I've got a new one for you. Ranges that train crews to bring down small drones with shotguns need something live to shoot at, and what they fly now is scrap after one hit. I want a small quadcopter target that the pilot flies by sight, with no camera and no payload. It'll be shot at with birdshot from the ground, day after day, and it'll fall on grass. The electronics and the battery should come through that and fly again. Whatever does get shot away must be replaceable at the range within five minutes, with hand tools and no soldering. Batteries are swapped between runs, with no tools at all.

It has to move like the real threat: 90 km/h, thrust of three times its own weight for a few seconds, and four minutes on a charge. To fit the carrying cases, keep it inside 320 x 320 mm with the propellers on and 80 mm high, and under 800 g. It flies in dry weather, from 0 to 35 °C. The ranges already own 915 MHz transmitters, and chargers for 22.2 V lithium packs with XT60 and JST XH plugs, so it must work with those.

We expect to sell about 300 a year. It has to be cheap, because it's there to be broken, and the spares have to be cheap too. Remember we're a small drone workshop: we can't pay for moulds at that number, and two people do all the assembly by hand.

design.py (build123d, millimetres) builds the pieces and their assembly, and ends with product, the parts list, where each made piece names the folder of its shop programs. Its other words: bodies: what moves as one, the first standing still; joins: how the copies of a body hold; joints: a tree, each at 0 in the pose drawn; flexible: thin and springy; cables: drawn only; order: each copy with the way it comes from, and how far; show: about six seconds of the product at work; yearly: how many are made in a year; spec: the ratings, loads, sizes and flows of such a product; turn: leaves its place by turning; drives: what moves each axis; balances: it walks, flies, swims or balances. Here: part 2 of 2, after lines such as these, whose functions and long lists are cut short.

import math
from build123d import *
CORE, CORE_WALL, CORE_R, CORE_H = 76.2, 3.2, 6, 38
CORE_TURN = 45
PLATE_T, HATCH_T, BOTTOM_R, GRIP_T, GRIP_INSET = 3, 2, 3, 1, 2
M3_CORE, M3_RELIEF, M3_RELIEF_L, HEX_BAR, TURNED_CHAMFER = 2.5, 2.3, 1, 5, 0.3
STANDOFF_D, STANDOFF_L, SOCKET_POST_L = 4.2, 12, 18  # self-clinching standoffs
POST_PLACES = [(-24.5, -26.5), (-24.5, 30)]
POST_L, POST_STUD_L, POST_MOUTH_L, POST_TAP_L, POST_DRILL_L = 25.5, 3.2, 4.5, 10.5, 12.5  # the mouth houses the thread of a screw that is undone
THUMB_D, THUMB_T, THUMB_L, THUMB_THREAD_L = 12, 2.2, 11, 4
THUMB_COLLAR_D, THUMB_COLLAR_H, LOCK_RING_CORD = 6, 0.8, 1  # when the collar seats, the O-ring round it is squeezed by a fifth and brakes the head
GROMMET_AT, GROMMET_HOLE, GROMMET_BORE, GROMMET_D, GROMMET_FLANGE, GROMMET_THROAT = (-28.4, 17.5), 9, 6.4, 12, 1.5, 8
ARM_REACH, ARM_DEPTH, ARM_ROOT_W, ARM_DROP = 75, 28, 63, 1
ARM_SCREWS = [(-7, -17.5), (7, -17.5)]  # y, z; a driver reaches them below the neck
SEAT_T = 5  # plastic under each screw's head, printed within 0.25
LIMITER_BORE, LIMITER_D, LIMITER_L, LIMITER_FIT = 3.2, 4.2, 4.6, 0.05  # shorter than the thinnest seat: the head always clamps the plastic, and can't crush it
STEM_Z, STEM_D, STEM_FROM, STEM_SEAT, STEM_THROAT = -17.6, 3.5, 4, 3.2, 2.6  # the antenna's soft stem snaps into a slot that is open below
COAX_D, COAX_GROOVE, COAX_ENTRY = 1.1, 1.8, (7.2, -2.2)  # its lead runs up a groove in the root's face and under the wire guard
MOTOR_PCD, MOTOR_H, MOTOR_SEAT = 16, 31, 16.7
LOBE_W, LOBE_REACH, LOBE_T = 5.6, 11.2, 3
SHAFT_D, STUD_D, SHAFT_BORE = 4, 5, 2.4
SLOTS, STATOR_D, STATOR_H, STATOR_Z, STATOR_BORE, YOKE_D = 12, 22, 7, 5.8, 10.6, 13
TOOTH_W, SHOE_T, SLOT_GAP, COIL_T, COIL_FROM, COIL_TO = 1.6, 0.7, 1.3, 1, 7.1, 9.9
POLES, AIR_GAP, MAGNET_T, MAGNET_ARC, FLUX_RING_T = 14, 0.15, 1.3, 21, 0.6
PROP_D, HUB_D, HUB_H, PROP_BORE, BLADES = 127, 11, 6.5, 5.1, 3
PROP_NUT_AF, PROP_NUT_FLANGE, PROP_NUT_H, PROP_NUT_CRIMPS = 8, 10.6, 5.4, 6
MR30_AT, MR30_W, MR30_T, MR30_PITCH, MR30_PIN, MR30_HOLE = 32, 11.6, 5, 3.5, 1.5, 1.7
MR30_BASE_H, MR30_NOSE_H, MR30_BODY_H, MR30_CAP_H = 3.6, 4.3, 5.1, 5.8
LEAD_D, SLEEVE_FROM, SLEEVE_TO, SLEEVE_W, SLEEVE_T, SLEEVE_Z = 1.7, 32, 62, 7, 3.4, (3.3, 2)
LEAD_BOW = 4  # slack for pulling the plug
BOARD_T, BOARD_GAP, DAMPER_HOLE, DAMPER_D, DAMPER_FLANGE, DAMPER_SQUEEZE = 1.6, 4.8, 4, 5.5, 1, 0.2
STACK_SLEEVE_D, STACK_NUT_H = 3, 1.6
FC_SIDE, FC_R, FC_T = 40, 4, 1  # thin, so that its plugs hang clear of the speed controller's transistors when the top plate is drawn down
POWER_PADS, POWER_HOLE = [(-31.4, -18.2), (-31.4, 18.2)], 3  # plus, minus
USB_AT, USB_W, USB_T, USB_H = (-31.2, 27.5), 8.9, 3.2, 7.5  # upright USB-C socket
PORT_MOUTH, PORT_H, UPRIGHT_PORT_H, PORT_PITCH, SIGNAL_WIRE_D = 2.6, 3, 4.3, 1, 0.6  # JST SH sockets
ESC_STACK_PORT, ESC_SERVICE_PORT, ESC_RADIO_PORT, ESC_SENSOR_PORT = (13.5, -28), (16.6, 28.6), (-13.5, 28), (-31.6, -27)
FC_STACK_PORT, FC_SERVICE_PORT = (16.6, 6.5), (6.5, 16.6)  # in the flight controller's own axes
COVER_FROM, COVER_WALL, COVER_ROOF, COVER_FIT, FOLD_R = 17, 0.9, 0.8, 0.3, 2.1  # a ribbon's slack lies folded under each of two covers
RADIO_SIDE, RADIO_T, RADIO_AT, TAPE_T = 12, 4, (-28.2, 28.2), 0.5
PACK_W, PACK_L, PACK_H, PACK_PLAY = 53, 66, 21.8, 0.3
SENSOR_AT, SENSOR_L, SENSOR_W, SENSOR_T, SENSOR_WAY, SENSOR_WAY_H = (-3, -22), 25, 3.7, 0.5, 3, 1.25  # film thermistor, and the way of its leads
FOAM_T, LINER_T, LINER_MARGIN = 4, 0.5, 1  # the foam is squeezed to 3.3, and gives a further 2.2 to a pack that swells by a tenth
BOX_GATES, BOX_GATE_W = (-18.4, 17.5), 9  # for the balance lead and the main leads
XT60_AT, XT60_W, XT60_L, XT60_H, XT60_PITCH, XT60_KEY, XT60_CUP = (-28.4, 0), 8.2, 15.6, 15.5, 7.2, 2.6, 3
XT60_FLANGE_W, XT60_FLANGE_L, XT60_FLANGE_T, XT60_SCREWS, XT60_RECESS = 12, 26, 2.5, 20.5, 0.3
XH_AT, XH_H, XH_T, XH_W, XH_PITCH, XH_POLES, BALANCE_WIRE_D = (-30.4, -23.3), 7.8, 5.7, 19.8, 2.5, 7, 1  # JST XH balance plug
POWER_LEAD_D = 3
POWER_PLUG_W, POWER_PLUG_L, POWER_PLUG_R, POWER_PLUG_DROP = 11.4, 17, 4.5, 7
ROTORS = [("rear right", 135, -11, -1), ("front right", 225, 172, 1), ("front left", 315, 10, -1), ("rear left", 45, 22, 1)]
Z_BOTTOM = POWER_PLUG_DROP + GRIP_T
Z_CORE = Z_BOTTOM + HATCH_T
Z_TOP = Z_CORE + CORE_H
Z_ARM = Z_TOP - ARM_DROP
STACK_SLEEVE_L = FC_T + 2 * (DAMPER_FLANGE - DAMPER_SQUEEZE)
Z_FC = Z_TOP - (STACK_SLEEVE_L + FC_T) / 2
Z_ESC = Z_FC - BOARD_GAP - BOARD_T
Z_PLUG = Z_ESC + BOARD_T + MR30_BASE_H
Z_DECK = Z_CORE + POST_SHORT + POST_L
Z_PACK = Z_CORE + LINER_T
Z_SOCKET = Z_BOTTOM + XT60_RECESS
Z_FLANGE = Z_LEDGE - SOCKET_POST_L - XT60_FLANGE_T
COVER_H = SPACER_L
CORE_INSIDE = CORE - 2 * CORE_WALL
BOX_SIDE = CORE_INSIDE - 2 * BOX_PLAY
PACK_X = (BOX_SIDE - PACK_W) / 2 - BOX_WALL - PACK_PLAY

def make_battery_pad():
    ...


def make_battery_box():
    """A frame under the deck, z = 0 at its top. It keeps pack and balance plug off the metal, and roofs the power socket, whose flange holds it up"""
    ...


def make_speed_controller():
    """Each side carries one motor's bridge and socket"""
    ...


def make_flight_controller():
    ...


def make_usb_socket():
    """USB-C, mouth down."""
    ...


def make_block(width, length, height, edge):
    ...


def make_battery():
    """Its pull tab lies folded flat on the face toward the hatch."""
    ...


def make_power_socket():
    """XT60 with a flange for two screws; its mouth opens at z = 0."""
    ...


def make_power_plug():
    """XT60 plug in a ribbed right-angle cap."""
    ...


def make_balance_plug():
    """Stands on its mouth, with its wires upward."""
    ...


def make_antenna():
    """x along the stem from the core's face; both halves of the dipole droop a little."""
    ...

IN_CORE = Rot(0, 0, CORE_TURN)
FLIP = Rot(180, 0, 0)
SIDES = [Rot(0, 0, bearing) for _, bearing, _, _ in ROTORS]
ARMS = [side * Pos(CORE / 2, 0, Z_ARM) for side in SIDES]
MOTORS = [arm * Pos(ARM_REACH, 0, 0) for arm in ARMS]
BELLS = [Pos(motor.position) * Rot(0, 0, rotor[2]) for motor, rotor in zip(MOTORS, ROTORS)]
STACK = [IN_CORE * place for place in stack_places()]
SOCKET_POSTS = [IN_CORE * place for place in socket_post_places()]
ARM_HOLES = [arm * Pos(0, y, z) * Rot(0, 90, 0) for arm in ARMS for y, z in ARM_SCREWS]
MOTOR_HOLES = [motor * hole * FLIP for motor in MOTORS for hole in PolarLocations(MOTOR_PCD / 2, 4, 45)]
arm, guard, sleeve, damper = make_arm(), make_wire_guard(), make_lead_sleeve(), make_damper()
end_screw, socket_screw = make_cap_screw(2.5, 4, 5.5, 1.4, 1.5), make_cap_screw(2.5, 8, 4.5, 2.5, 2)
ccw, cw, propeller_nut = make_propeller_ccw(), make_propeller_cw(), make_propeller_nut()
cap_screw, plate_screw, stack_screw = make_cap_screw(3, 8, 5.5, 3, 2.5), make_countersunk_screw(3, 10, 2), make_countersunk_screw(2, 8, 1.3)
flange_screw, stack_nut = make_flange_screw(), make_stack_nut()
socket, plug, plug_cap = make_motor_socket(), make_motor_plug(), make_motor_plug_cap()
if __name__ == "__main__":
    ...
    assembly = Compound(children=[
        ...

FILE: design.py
        *[at * Pos(0, 0, SEAT_T) * cap_screw for at in MOTOR_HOLES],  # Motor screw
        *[at * Pos(0, 0, MOTOR_SEAT) * cw for at in BELLS[0::2]],  # Propeller CW
        *[at * Pos(0, 0, MOTOR_SEAT) * ccw for at in BELLS[1::2]],  # Propeller CCW
        *[at * Pos(0, 0, MOTOR_SEAT + HUB_H) * propeller_nut for at in BELLS],  # Propeller nut
        *[at * sleeve for at in ARMS],  # Lead sleeve
        *[at * Pos(MR30_AT, 0, Z_ESC + BOARD_T) * socket for at in SIDES],  # Motor socket
        *[at * Pos(MR30_AT, 0, Z_PLUG) * plug for at in SIDES],  # Motor plug
        *[at * Pos(MR30_AT, 0, Z_PLUG + MR30_BODY_H) * plug_cap for at in SIDES],  # Motor plug cap
        Pos(0, 0, Z_FC) * make_flight_controller(),  # Flight controller-1
        IN_CORE * Pos(0, 0, Z_ESC) * make_speed_controller(),  # Speed controller-1
        IN_CORE * Pos(*USB_AT, Z_ESC) * make_usb_socket(),  # USB socket-1
        *[at * Pos(0, 0, Z_FC) * damper for at in STACK],  # Damper
        *[at * Pos(0, 0, Z_TOP + PLATE_T - 0.06) * stack_screw for at in STACK],  # Stack screw
        *[at * Pos(0, 0, Z_TOP - STACK_SLEEVE_L) * stack_nut for at in STACK],  # Stack nut
        IN_CORE * Pos(0, 0, Z_DECK) * make_battery_box(),  # Battery box-1
        IN_CORE * Pos(PACK_X, 0, Z_DECK - FOAM_T) * make_battery_pad(),  # Battery pad-1
        IN_CORE * Pos(*SENSOR_AT, Z_PACK + PACK_H) * make_block(SENSOR_L, SENSOR_W, SENSOR_T, 0),  # Pack thermistor-1
        IN_CORE * Pos(PACK_X, 0, Z_PACK) * make_battery(),  # Battery-1
        IN_CORE * Pos(*XH_AT, Z_CORE) * make_balance_plug(),  # Balance plug-1
        IN_CORE * Pos(*XT60_AT, Z_SOCKET) * make_power_socket(),  # Power socket-1
        *[at * Pos(0, 0, Z_FLANGE) * FLIP * socket_screw for at in SOCKET_POSTS],  # Socket screw
        IN_CORE * Pos(*XT60_AT, Z_BOTTOM) * make_power_plug(),  # Power plug-1
        IN_CORE * Pos(*RADIO_AT, Z_ESC + BOARD_T) * make_block(RADIO_SIDE, RADIO_SIDE, TAPE_T, 0),  # Receiver tape-1
        IN_CORE * Pos(*RADIO_AT, Z_ESC + BOARD_T + TAPE_T) * make_block(RADIO_SIDE, RADIO_SIDE, RADIO_T, 0.8),  # Receiver-1
        ARMS[0] * Pos(0, 0, STEM_Z) * make_antenna(),  # Antenna-1
    ])


def copies(name, count, first=1):
    return [f"{name}-{n}" for n in range(first, first + count)]


def share(name, each, k):
    """The copies of a piece that belong to arm k, counted from 0."""
    return copies(name, each, k * each + 1)


def turning_parts(k):
    return [*share("Motor bell", 1, k), *share("Motor shaft", 1, k), *share("Motor flux ring", 1, k), *share("Motor magnet", POLES, k),
            *share("Motor bearing inner ring", 2, k), *share("Motor end screw", 1, k)]


def fixed_parts(k):
    return [*share("Motor base", 1, k), *share("Motor stator", 1, k), *share("Motor winding", 1, k), *share("Motor bearing outer ring", 2, k)]


def limiters(k):
    """Those in an arm's root, and those in its pad."""
    return share("Limiter", 2, k), copies("Limiter", 4, len(ARM_HOLES) + 4 * k + 1)


def propeller(k):
    return f"Propeller {'CCW' if ROTORS[k][3] > 0 else 'CW'}-{k // 2 + 1}"


def outward(k, length=1):
    return list(Vector(length, 0, 0).rotate(Axis.Z, ROTORS[k][1]))


def thread(d, pitch, start, end, male=False):
    return {"male": male, "d": d, "pitch": pitch, "from": list(start), "to": list(end)}


def cable(d, finish, place, points):
    """A cable on the frame through points given in the axes of a place."""
    way = [(place * Pos(point)).position for point in points]
    heading = [((way[min(k + 1, len(way) - 1)] - p).normalized() if k < len(way) - 1 else Vector()) + ((p - way[k - 1]).normalized() if k else Vector()) for k, p in enumerate(way)]
    return {"d": d, "finish": finish, "through": [["frame", list(p), list(h.normalized())] for p, h in zip(way, heading)]}


def motor_lead(k, lane):
    """From the plug's cap, over the guard and the arm's window, through the sleeve and up into the winding."""
    x, cap = MR30_AT - CORE / 2, Z_PLUG + MR30_BODY_H + MR30_CAP_H - Z_ARM
    pin, y = lane * MR30_PITCH, lane * (LEAD_D + 0.1)
    return cable(LEAD_D, "black rubber", ARMS[k], [
        (x, pin, cap - MR30_CAP_H), (x, pin, cap - 0.3), (x + 1.9, 0.9 * pin, cap + 1.5), (x + 3.9, 0.8 * pin, cap - 0.8), (x + 4.8, 1.2 * y + 0.3, 5.2), (x + 7.7, y + 0.4 * LEAD_BOW, 2.8),
        (12, y + LEAD_BOW, 1.4), (21, y + 0.7 * LEAD_BOW, 2.4), (SLEEVE_FROM - 3, y + 0.2, SLEEVE_Z[0]), (SLEEVE_FROM, y, SLEEVE_Z[0]), ((SLEEVE_FROM + SLEEVE_TO) / 2, y, sum(SLEEVE_Z) / 2), (SLEEVE_TO, y, SLEEVE_Z[1]),
        (ARM_REACH - COIL_TO, 0.9 * y, 2.6), (ARM_REACH - COIL_FROM - 0.5, 0.8 * y, STATOR_Z - 1.5)])


def ribbon(colours, stations):
    """Signal wires side by side. A station: x, y, z, the bearing in which the wires lie from the last to the first, and their tilt; on edge they close up."""
    def point(lane, x, y, z, bearing, tilt):
        pitch = SIGNAL_WIRE_D + (PORT_PITCH - SIGNAL_WIRE_D) * math.cos(math.radians(tilt)) ** 2
        return tuple(Vector(x, y, z) + Vector(lane * pitch, 0).rotate(Axis.Y, -tilt).rotate(Axis.Z, bearing))
    return [cable(SIGNAL_WIRE_D, f"{colour} plastic", IN_CORE, [point((len(colours) - 1) / 2 - k, *station) for station in stations]) for k, colour in enumerate(colours)]


def board_cable(colours, esc_port, fc_port):
    """From a socket of the speed controller, in three folds under a cable cover, into the flight controller's."""
    side, low, high, middle = math.copysign(1, esc_port[1]), Z_ESC + BOARD_T + PORT_H / 2, Z_FC - PORT_H / 2, Z_ESC + BOARD_T + (COVER_H - COVER_ROOF) / 2
    outer, near, far = BOX_SIDE / 2 - 2 * COVER_WALL, 14.6, 27
    port = Vector(fc_port).rotate(Axis.Z, -CORE_TURN)
    mouth = Vector(port.X, abs(port.Y)) + Vector(PORT_MOUTH, 0).rotate(Axis.Z, 45)
    first, second = ([(x + FOLD_R * math.cos(k * math.pi / 4), y + way * FOLD_R * math.sin(k * math.pi / 4)) for k in range(5)]
                     for x, y, way in ((outer - FOLD_R, near, -1), (outer - 3 * FOLD_R, far, 1)))
    folds = [(outer - 2.8, outer - 0.4), (outer - 0.8, outer - 1.2), (outer, outer - 3.2), (outer, near + 2), *first, (first[-1][0], near + 2),
             (second[0][0], far - 2), *second, (second[-1][0], far - 2), (second[-1][0], 18)]
    stations = [(esc_port[0] + PORT_MOUTH, abs(esc_port[1]), low, 90, 0), (22, 29.2, low + 0.7, 100, 20), (26, 31.8, middle, 105, 70), *[(x, y, middle, 0, 90) for x, y in folds],
                (23.2, 14.4, middle, -35, 70), (mouth.X + 2, mouth.Y + 2, high, -45, 20), (mouth.X, mouth.Y, high, -45, 0)]
    return ribbon(colours, [(x, side * y, z, side * bearing, tilt) for x, y, z, bearing, tilt in stations])


def radio_cable():
    """Plugged in before the receiver is taped down."""
    low, mouth, y = Z_ESC + BOARD_T + PORT_H / 2, ESC_RADIO_PORT[0] - PORT_MOUTH, ESC_RADIO_PORT[1]
    return ribbon(["red", "black", "yellow", "white"], [(mouth, y, low, 90, 0), (mouth - 3, y, low + 0.5, 90, 0), (RADIO_AT[0] + RADIO_SIDE / 2, y, low + 1.6, 90, 0)])


def sensor_cable():
    """From the thermistor, through the notches of pad and box, and up past the deck's cut corner into its socket."""
    y, high, (x_port, y_port) = SENSOR_AT[1], Z_DECK - SENSOR_WAY_H / 2, ESC_SENSOR_PORT
    return ribbon(["black", "black"], [(SENSOR_AT[0] - SENSOR_L / 2, y, Z_PACK + PACK_H + SIGNAL_WIRE_D / 2, 90, 0), (-19.5, y, high, 90, 0), (-22, y, high, 90, 0), (-27, y, high - 1.4, 90, 0),
                                       (-30, y - 2, high - 2.8, 110, 0), (x_port, y_port + 0.6, high - 1.8, 100, 0), (x_port, y_port, Z_ESC - UPRIGHT_PORT_H, 90, 0)])


def coax():
    """From the antenna's stem, up the groove in the arm's root, under the wire guard, and over the receiver's socket into the receiver."""
    y, z = COAX_ENTRY
    end = (RADIO_AT[1] + 3 - CORE / 2, -RADIO_AT[0] - RADIO_SIDE / 2, z + 0.5)
    return cable(COAX_D, "black rubber", ARMS[0], [(STEM_FROM, 0, STEM_Z), (1.7, 0.06 * y, STEM_Z + 0.9), (0.8, 0.2 * y, STEM_Z + 3), (1.4, 0.5 * y, (STEM_Z + z) / 2),
                                                   (2.2, 0.8 * y, z - 3), (1.2, 0.95 * y, z - 0.8), (-1.1, y, z), (-4.5, y, z), (-7.7, y + 1.7, z + 0.5), (-8.2, y + 6, z + 0.9), end])


def power_leads():
    """From the socket's cups, round its posts and past the deck's cut corners, up into the speed controller's pads."""
    x, z = XT60_AT[0], Z_SOCKET + XT60_H + XT60_CUP / 2 - 0.1
    return [cable(POWER_LEAD_D, f"{colour} rubber", IN_CORE, [(x, side * XT60_PITCH / 2, z), (x - 3.2, side * 6.3, z), (x - 4.4, side * XT60_SCREWS / 2, z),
                                                              (x - 4.1, side * 14.8, z + 0.1), (pad[0] - 0.3, pad[1] - side * 0.3, z + 2.8), (*pad, z + 6.6), (*pad, Z_ESC)])
            for colour, side, pad in zip(("red", "black"), (-1, 1), POWER_PADS)]


def pack_lead(side, loop, end_z):
    """From the pack's end, down through tie and grommet, and in a loop into the flank of the plug's cap."""
    x, y = GROMMET_AT[0], GROMMET_AT[1] + side * POWER_LEAD_D / 2
    return cable(POWER_LEAD_D, "black rubber", IN_CORE, [(PACK_X - PACK_W / 2, y, 21.4), (x + 5, y, 21.4), (x + 1.4, y, 20), (x, y, 16.6), (x, y, 15), (x, y, Z_CORE), (x, y, Z_BOTTOM - GROMMET_FLANGE),
                                                         *loop, (XT60_AT[0] - POWER_PLUG_W / 2, XT60_PITCH / 2, end_z)])


def balance_lead():
    """One wire from each end of each cell. Their well holds plug and 40 mm of lead at less than a third of its room; the slack is left out"""
    top = Z_CORE + XH_H
    return [cable(BALANCE_WIRE_D, "black rubber" if lane else "red rubber", IN_CORE,
                  [(PACK_X - PACK_W / 2, start, top + 3.6), (-26, start, top + 3.6 + lane % 2), (XH_AT[0] + 0.9, (start + 2 * end) / 3, top + 3 + lane % 2), (XH_AT[0], end, top)])
            for lane in range(XH_POLES) for step in [lane - XH_POLES // 2]
            for start, end in [(BOX_GATES[0] + step * 1.1 * BALANCE_WIRE_D, XH_AT[1] + step * XH_PITCH)]]


MOTOR = "brushless outrunner motor 2207, 1800 KV, 6S, 35 A peak, shaft M5"
MR30_PLUG = "MR30 three-pole plug with cap, 15 A, 30 A peak"
PROPELLER = "three-blade propeller 5 x 4, 5 mm bore, balanced"
UP, DOWN = [0, 0, 1], [0, 0, -1]
ARM_NUMBERS = range(len(ROTORS))

product = {
    "name": "Armoured target quadcopter",
    "yearly": 300,
    "pieces": {
        "Core tube": {"folder": "core_tube", "material": "aluminium 6061-T6", "finish": "aluminium",
                      "threads": [thread(3, 0.5, *(Vector(x, y, CORE_H - ARM_DROP + z).rotate(Axis.Z, turn) for x in (CORE / 2, CORE_INSIDE / 2)))
                                  for turn in range(0, 360, 90) for y, z in ARM_SCREWS]},
        "Top plate": {"folder": "top_plate", "material": "phenolic laminate", "finish": "#2a2b2d plastic"},
        "Deck": {"folder": "deck", "material": "galvanised steel DX51D", "finish": "zinc steel"},
        "Bottom plate": {"folder": "bottom_plate", "material": "structural steel S355", "finish": "#222325 paint",
                         "threads": [thread(3, 0.5, (*at, 0), (*at, HATCH_T)) for at in POST_PLACES]},
        "Bottom screw": {"folder": "bottom_screw", "material": "stainless steel 303", "finish": "stainless steel",
                         "threads": [thread(3, 0.5, (0, 0, THUMB_L - THUMB_THREAD_L), (0, 0, THUMB_L), male=True)]},
        "Hatch post": {"folder": "hatch_post", "material": "free-cutting steel 11SMnPb30", "finish": "zinc steel",
                       "threads": [thread(3, 0.5, (0, 0, POST_MOUTH_L), (0, 0, POST_TAP_L)), thread(3, 0.5, (0, 0, POST_L + M3_RELIEF_L), (0, 0, POST_L + POST_STUD_L), male=True)]},
        "Stack nut": {"folder": "stack_nut", "material": "brass C360", "finish": "brass", "threads": [thread(2, 0.4, (0, 0, -STACK_NUT_H), (0, 0, STACK_SLEEVE_L))]},
        "Grip pad": {"folder": "grip_pad", "material": "rubber EPDM", "finish": "black rubber"},
        "Liner": {"folder": "liner", "material": "PET", "finish": "clear"},
        "Spacer": {"folder": "spacer", "material": "aluminium 6061-T6", "finish": "aluminium"},
        "Board spacer": {"folder": "board_spacer", "material": "aluminium 6061-T6", "finish": "aluminium"},
        # With its motor an arm flaps at 120 Hz and sways at 215 Hz, either side of the 163 turns a second of hover; unfilled filament would sway at hover speed.
        "Arm": {"folder": "arm", "material": "ASA", "finish": "#2b2c2f plastic"},
        "Cable cover": {"folder": "cable_cover", "material": "PETG", "finish": "black plastic"},
        "Wire guard": {"folder": "wire_guard", "material": "PETG", "finish": "black plastic"},
        "Battery box": {"folder": "battery_box", "material": "PETG", "finish": "black plastic"},
        "Battery pad": {"folder": "battery_pad", "material": "foam", "finish": "dark grey foam"},
        "Speed controller": {"folder": "speed_controller", "material": "FR4", "finish": "black plastic"},
        "Flight controller": {"folder": "flight_controller", "material": "FR4", "finish": "black plastic"},
        "Propeller CW": {"bought": f"{PROPELLER}, clockwise", "material": "PC", "finish": "#dcdde0 plastic", "grams": 3.3},
        "Propeller CCW": {"bought": f"{PROPELLER}, anticlockwise", "material": "PC", "finish": "#dcdde0 plastic", "grams": 3.3},
        "Motor base": {"bought": MOTOR, "material": "aluminium 7075-T6", "finish": "black anodised", "grams": 2.9,
                       "threads": [thread(3, 0.5, at.position, at.position + Vector(0, 0, LOBE_T)) for at in PolarLocations(MOTOR_PCD / 2, 4, 45)]},
        "Motor stator": {"bought": MOTOR, "material": "electrical steel M270-35A", "finish": "steel", "grams": 8.2},
        "Motor winding": {"bought": MOTOR, "material": "copper", "finish": "copper", "grams": 5.2},
        "Motor bearing outer ring": {"bought": MOTOR, "material": "bearing steel 100Cr6", "finish": "steel", "grams": 0.7},
        "Motor bearing inner ring": {"bought": MOTOR, "material": "bearing steel 100Cr6", "finish": "steel", "grams": 0.3},
        "Motor shaft": {"bought": MOTOR, "material": "titanium", "finish": "steel", "grams": 1.9,
                        "threads": [thread(STUD_D, 0.8, (0, 0, MOTOR_SEAT + 5), (0, 0, MOTOR_H), male=True)]},
        "Motor end screw": {"bought": MOTOR, "material": "steel", "finish": "steel", "grams": 0.3},
        "Motor bell": {"bought": MOTOR, "material": "aluminium 7075-T6", "finish": "#29241f paint", "grams": 3.4},
        "Motor flux ring": {"bought": MOTOR, "material": "mild steel S235", "finish": "steel", "grams": 2.9},
        "Motor magnet": {"bought": MOTOR, "material": "neodymium", "finish": "nickel", "grams": 0.3},
        # The hatch's thumb screws are locked by their O-rings, and the propeller nuts by their inserts. The motor screws and arm screws pass through ASA, and get no
        #   liquid locker: they come pre-coated with a dry, reusable locking patch that is safe on plastics. All other screws, and the hatch posts, take thread locker.
        # The motor screws are tightened until their heads have bedded down onto the limiters. The arm screws get 0.2 N m over their running torque: 340 N each
        #   and 14 MPa under the flange, against 32 N from a rotor's thrust. They can be tightened again as a root settles.
        "Motor screw": {"bought": "ISO4762 M3x8", "finish": "blackened steel"},
        "Arm screw": {"bought": "flanged button head screw M3 x 8 to ISO 7380-2", "material": "steel", "finish": "blackened steel", "grams": 0.7,
                      "threads": [thread(3, 0.5, (0, 0, 0), (0, 0, -8), male=True)]},
        "Limiter": {"bought": f"split compression limiter for M3, {LIMITER_D} x {LIMITER_L}", "material": "spring steel", "finish": "zinc steel", "grams": 0.21},
        "Standoff": {"bought": f"STANDOFF M3x{STANDOFF_L}"},
        "Post nut": {"bought": "CLINCH M3"},
        "Socket post": {"bought": f"STANDOFF M2.5x{SOCKET_POST_L}"},
        "Top screw": {"bought": "ISO10642 M3x10", "finish": "stainless steel"},

        "Lock ring": {"bought": f"ORING {THUMB_COLLAR_D}x{LOCK_RING_CORD}"},
        "Slot lining": {"bought": "rubber grommet for a 9 mm hole, 9 x 6.4, 2 mm panel", "material": "rubber EPDM", "finish": "black rubber", "grams": 0.4},
        "Lead tie": {"bought": "nylon tie 2.5 x 100, 80 N, closed flat round two leads", "material": "PA6", "finish": "black plastic", "grams": 0.15},
        "Socket screw": {"bought": "ISO4762 M2.5x8", "finish": "blackened steel"},
        "Stack screw": {"bought": "ISO10642 M2x8", "finish": "blackened steel"},
        "Propeller nut": {"bought": "flanged nylon-insert lock nut M5, low", "material": "steel", "finish": "blackened steel", "grams": 1.4,
                          "threads": [thread(STUD_D, 0.8, (0, 0, 0), (0, 0, PROP_NUT_H))]},
        "Damper": {"bought": f"silicone damper grommet M3, for a 4 mm hole in a {FC_T} mm board", "material": "silicone", "finish": "red rubber", "grams": 0.06},
        "Lead sleeve": {"bought": "heat-shrink sleeve 6 x 30", "material": "polyolefin", "finish": "black rubber", "grams": 0.3, "flexible": True},
        "Motor socket": {"bought": "MR30 three-pole board socket, 15 A, 30 A peak", "material": "PA6", "finish": "#d9962e plastic", "grams": 1.1},
        "Motor plug": {"bought": MR30_PLUG, "material": "PA6", "finish": "#d9962e plastic", "grams": 0.9},
        "Motor plug cap": {"bought": MR30_PLUG, "material": "PA6", "finish": "#2c2c2e plastic", "grams": 0.3},
        "USB socket": {"bought": "USB-C board socket, upright, 16 pins", "material": "stainless steel 304", "finish": "nickel", "grams": 0.7},
        # The pack, two layers of three cells, is drawn at its largest (276 Wh a litre). Both plugs, grommet and tie stay on its leads; they are listed apart
        "Battery": {"bought": "lithium polymer battery pack 6S 22.2 V 950 mAh 120C, flat, with balance lead and pull tab", "material": "lithium polymer", "finish": "blue plastic", "grams": 155},
        "Pack thermistor": {"bought": "film thermistor NTC 10k, 25 x 3.7 x 0.5, with leads and JST SH plug", "material": "PET", "finish": "orange plastic", "grams": 0.2},
        "Balance plug": {"bought": "JST XH seven-pole plug", "material": "PA6", "finish": "white plastic", "grams": 0.6},
        "Power socket": {"bought": "XT60 two-pole panel socket with flange, 60 A, 180 A peak", "material": "PA6", "finish": "#e0b020 plastic", "grams": 4},
        "Power plug": {"bought": "XT60 two-pole plug with right-angle cap, 60 A, 180 A peak", "material": "PA6", "finish": "black plastic", "grams": 4.5},
        "Receiver": {"bought": "radio receiver 915 MHz, 5 V 0.1 A, serial, sleeved", "material": "FR4", "finish": "green plastic", "grams": 1.2},
        "Receiver tape": {"bought": "double-sided foam tape 12 x 12", "material": "foam", "finish": "grey foam", "grams": 0.05},
        "Antenna": {"bought": "T dipole antenna 915 MHz with coaxial lead", "material": "TPU", "finish": "black rubber", "grams": 3.4},
    },
    "bodies": {"frame": ["Core tube-1"], **{f"{ROTORS[k][0]} rotor": [*turning_parts(k), propeller(k), f"Propeller nut-{k + 1}"] for k in ARM_NUMBERS}},
    "joins": [
        *[[socket, "Speed controller-1", "solder"] for socket in [*copies("Motor socket", 4), "USB socket-1"]],
        # The plugs hold by their sprung contacts and pull off by hand
        *[[f"Motor plug-{k + 1}", f"Motor socket-{k + 1}", "press"] for k in ARM_NUMBERS],
        ["Power plug-1", "Power socket-1", "press"],
        *[[standoff, "Deck-1", "press"] for standoff in [*copies("Standoff", 4), *copies("Post nut", 2), *copies("Socket post", 2)]],
        *[[limiter, f"Arm-{k + 1}", "press"] for k in ARM_NUMBERS for row in limiters(k) for limiter in row],
        ["Antenna-1", "Arm-1", "press"],
        ["Liner-1", "Bottom plate-1", "glue"],
        ["Grip pad-1", "Bottom plate-1", "glue"],
        ["Battery pad-1", "Deck-1", "glue"],
        ["Pack thermistor-1", "Battery pad-1", "glue"],
        ["Receiver tape-1", "Speed controller-1", "glue"],
        ["Receiver-1", "Receiver tape-1", "glue"],
    ],
    "joints": [{"name": name, "type": "hinge", "on": "frame", "moves": f"{name} rotor", "at": list(at.position), "axis": [0, 0, hand]}
               for (name, _, _, hand), at in zip(ROTORS, MOTORS)],
    # 5.3 mN m an ampere: 14 A rated and 28 A peak. At its peak a rotor turns 28,000 rpm and pulls 15 N; it needs 18.4 V, and in a roll the pack gives over 20.
    # With all four at full throttle the pack's current limit holds each to its rating and 7.5 N, four times the weight in all; after 3 s, 2.9 times.
    "drives": [{"joint": ROTORS[k][0], "by": [f"Motor stator-{k + 1}", f"Motor bell-{k + 1}"], "rated": 0.075, "peak": 0.15, "speed": 28000 * 6} for k in ARM_NUMBERS],
    # It flies. On the ground it rests on its power plug's cap and the tube's ear, 5 degrees off level.
    "balances": True,
    # Battery rail: the 6S pack, 22.2 V (25.2 full), 114 A continuous; by 14 AWG leads and the XT60 plug and socket to the speed controller,
    #   and from there by the stack cable to the flight controller. Hover takes 7.0 A (6.5 minutes), all four drives at their rating 34 A.
    # As on all such aircraft, the pack has no protection board and no fuse. The speed controller measures its volts and each motor's current.
    #   The flight controller limits the sum to 35 A for 3 s, and to 20 A (rms over 10 s) for good; 100 km/h takes about 17 A.
    # Low volts never stop a motor: the bridges' own cut-off is off. From 3.3 V a cell under load the limit rolls back, to 10 A (1.1 times the weight)
    #   at 3.0 V; below that the aircraft lets itself down under power. A burst sags a cell by 0.2 V, or 0.4 at twice the pack's 34 milliohms.
    # The pilot is warned by radio when 60% of the charge is counted out, or at 3.75 V a cell with the sag added back: 1.6 minutes of hover before the 80% mark.
    # Pack heat: a whole charge at 20 A makes 15 K, less what the steel hatch takes. The thermistor on the pack's top, its hottest face, reaches a
    #   microcontroller of the speed controller by two wires, and the flight controller by telemetry. At 50 C the pilot is warned and the limit
    #   rolls back, to 10 A at 55 C, where the aircraft lets itself down. It doesn't arm above 45 C, or with the thermistor open.
    # The pack is changed and charged outside: two thumb screws that stay in the hatch are undone, the grommet is thumbed out of its keyhole,
    #   and the pack is lifted by its tab. Each of its leads has 44 mm or more outside the hatch, and stays slack with the plug drawn 25 mm.
    # 10 V, 0.05 A: step-down converter on the speed controller, for its four gate drivers.
    # 3.3 V, 0.1 A: another, for its four microcontrollers and current amplifiers and a lamp under a notch of the top plate.
    # 5 V, 0.3 A: step-down converter on the flight controller, for the receiver and a 3.3 V regulator (microcontroller, gyroscope, barometer).
    # Each motor: one three-phase bridge (40 V, 45 A for 5 s) whose own shunt limits it to 28 A, its MR30 socket and plug (15 A, 30 A peak)
    #   and three 20 AWG leads. It has no brake and no encoder: the bridge brakes it and reads its position from the idle lead.
    #   The four bridges lose 5 W at their rating, which warms the board by 22 K in a whole charge.
    # Stack cable, eight wires: battery, ground, current signal, telemetry and four motor commands.
    # Service cable, seven wires: 5 V, ground and a serial pair for the receiver, and three lines for the USB-C socket, which is reached through the open hatch.
    #   A TVS array beside that socket clamps all three against static discharge.
    #   Both ribbons leave toward the rear left arm and are about 80 mm long, so the top plate opens like a book and lies on its back there to be plugged.
    # Receiver: four wires to its socket on the speed controller, and a coaxial lead to the antenna.
    # Both boards take stock firmware, set to these limits; it is not part of this design.
    # Stop: the transmitter's arming switch or a lost link stops all four bridges; pulling the plug under the core cuts every rail.
    # Motor and battery leads are fine-stranded silicone wire, and loop as tightly as about their own diameter.
    "cables": [
        *[motor_lead(k, lane) for k in ARM_NUMBERS for lane in (-1, 0, 1)],
        pack_lead(1, [(-29.8, 19, 4), (-33, 18.6, 3.4), (-41, 15.4, 4.5), (-47.4, 11.2, 5), (-48.4, 6.4, 4.8), (-43, 4.2, 4.9), (-38, XT60_PITCH / 2, 5)], 5),
        pack_lead(-1, [(-27, 16, 4), (-24, 16.4, 3.6), (-18, 18.4, 5), (-12.4, 15, 5.3), (-15, 9.6, 5.3), (-21, 10.4, 3.4), (-28, 11.2, 2.2), (-35, 10.4, 1.8), (-38.8, 7.4, 1.6), (-37.4, 4, 1.6)], 1.7),
        *power_leads(), *balance_lead(), *radio_cable(), *sensor_cable(), coax(),
        *board_cable(["red", "black", "yellow", "green", "white", "white", "white", "white"], ESC_STACK_PORT, FC_STACK_PORT),
        *board_cable(["blue", "green", "orange", "white", "yellow", "black", "red"], ESC_SERVICE_PORT, FC_SERVICE_PORT),
    ],
    "order": [
        {"put": ["Core tube-1"]},
        *[step for k in ARM_NUMBERS for step in (
            {"group": f"arm {k + 1}", "steps": [
                {"put": share("Arm", 1, k)},
                {"put": limiters(k)[0], "from": outward(k, -1), "travel": 10},
                {"put": limiters(k)[1], "from": UP, "travel": 10},
                {"put": fixed_parts(k) + turning_parts(k), "from": UP, "travel": 20},
                {"put": share("Motor screw", 4, k), "from": DOWN, "travel": 15},
                {"put": share("Lead sleeve", 1, k), "from": outward(k, -1), "travel": 40}]},
            {"put": [f"@arm {k + 1}"], "from": outward(k), "travel": 30},
            {"put": share("Arm screw", 2, k), "path": [outward(k, 13), [0, 0, -20]]})],
        # The antenna's lead is laid in its groove before that arm is screwed tight.
        {"put": ["Antenna-1"], "from": DOWN, "travel": 20},
        {"put": copies("Wire guard", 4), "from": UP, "travel": 10},
        # The power socket's two leads are soldered to the bare speed controller, with all round it free.
        {"group": "speed controller", "steps": [
            {"put": ["Speed controller-1"]},
            {"put": ["USB socket-1"], "from": DOWN, "travel": 10},
            {"put": copies("Motor socket", 4), "from": UP, "travel": 8},
            {"put": ["Receiver tape-1"], "from": UP, "travel": 8},
            {"put": ["Receiver-1"], "from": UP, "travel": 8}]},
        {"group": "module", "steps": [
            {"put": ["Deck-1"]},
            {"put": copies("Standoff", 4), "from": DOWN, "travel": 15},
            {"put": copies("Post nut", 2) + copies("Socket post", 2), "from": UP, "travel": 22},
            {"put": copies("Hatch post", 2), "from": DOWN, "travel": 10},
            {"put": ["Battery pad-1"], "from": DOWN, "travel": 10},
            {"put": ["Pack thermistor-1"], "from": DOWN, "travel": 10},
            {"put": ["Battery box-1"], "from": DOWN, "travel": 32},
            {"put": copies("Board spacer", 4), "from": UP, "travel": 15},
            {"put": ["@speed controller"], "from": UP, "travel": 22},
            {"put": copies("Spacer", 4), "from": UP, "travel": 12},
            # The socket swings in on its leads, round the deck's edge.
            {"put": ["Power socket-1"], "from": outward(1), "travel": 20},
            {"put": copies("Socket screw", 2), "from": DOWN, "travel": 15}]},
        {"put": ["@module"], "from": DOWN, "travel": 54},
        # Both ribbons are plugged into the speed controller before their covers go on.
        {"put": copies("Cable cover", 2), "from": UP, "travel": 10},
        {"group": "flight controller", "steps": [
            {"put": ["Flight controller-1"]},
            {"put": copies("Damper", 4), "from": DOWN, "travel": 8}]},
        {"group": "lid", "steps": [
            {"put": ["Top plate-1"]},
            {"put": copies("Stack screw", 4), "from": UP, "travel": 12},
            {"put": ["@flight controller"], "from": DOWN, "travel": 15},
            {"put": copies("Stack nut", 4), "from": DOWN, "travel": 8}]},
        # The lid is plugged lying on its back, and then stood on its edge while each ribbon's fold is pushed home under its cover.
        {"put": ["@lid"], "from": UP, "travel": 20},
        {"put": copies("Top screw", 4), "from": UP, "travel": 15},
        {"put": ["Battery-1", "Balance plug-1", "Lead tie-1"], "from": DOWN, "travel": 39},
        {"group": "hatch", "steps": [
            {"put": ["Bottom plate-1"]},
            {"put": ["Liner-1"], "from": UP, "travel": 10},
            {"put": ["Slot lining-1"], "from": outward(1), "travel": 18},
            {"put": ["Grip pad-1"], "from": DOWN, "travel": 10}]},
        # The hatch's toe goes into the ear at a slant; then the hatch swings shut over the socket.
        {"put": ["@hatch"], "turn": {"at": [*outward(3, CORE / 2)[:2], Z_CORE], "axis": outward(2), "angle": 4}, "path": [outward(1, 5), [0, 0, -20]]},
        *[step for n in (1, 2) for step in (
            {"group": f"thumb screw {n}", "steps": [{"put": [f"Bottom screw-{n}"]}, {"put": [f"Lock ring-{n}"], "from": UP, "travel": 15}]},
            {"put": [f"@thumb screw {n}"], "from": DOWN, "travel": 15})],
        *[{"put": [f"Motor plug-{k + 1}", f"Motor plug cap-{k + 1}"], "from": UP, "travel": 15} for k in ARM_NUMBERS],
        {"put": [propeller(k) for k in ARM_NUMBERS], "from": UP, "travel": 20},
        {"put": copies("Propeller nut", 4), "from": UP, "travel": 12},
        {"put": ["Power plug-1"], "from": DOWN, "travel": 15},
    ],
    "show": [
        {"move": {name: 360 for name, _, _, _ in ROTORS}, "seconds": 1.5},
        {"move": {name: 2160 for name, _, _, _ in ROTORS}, "seconds": 2.5, "steady": True},
        {"move": {name: 3600 + 360 * hand for name, _, _, hand in ROTORS}, "seconds": 2, "steady": True},
    ],
    "spec": {"size": [280, 280, 71 + POWER_PLUG_DROP], "grams": 750, "volts": 22.2, "run_hours": 0.067,
             "loads": [{"on": f"Motor base-{k + 1}", "newtons": 15, "way": UP, "at": list(MOTORS[k].position)} for k in ARM_NUMBERS]},
}
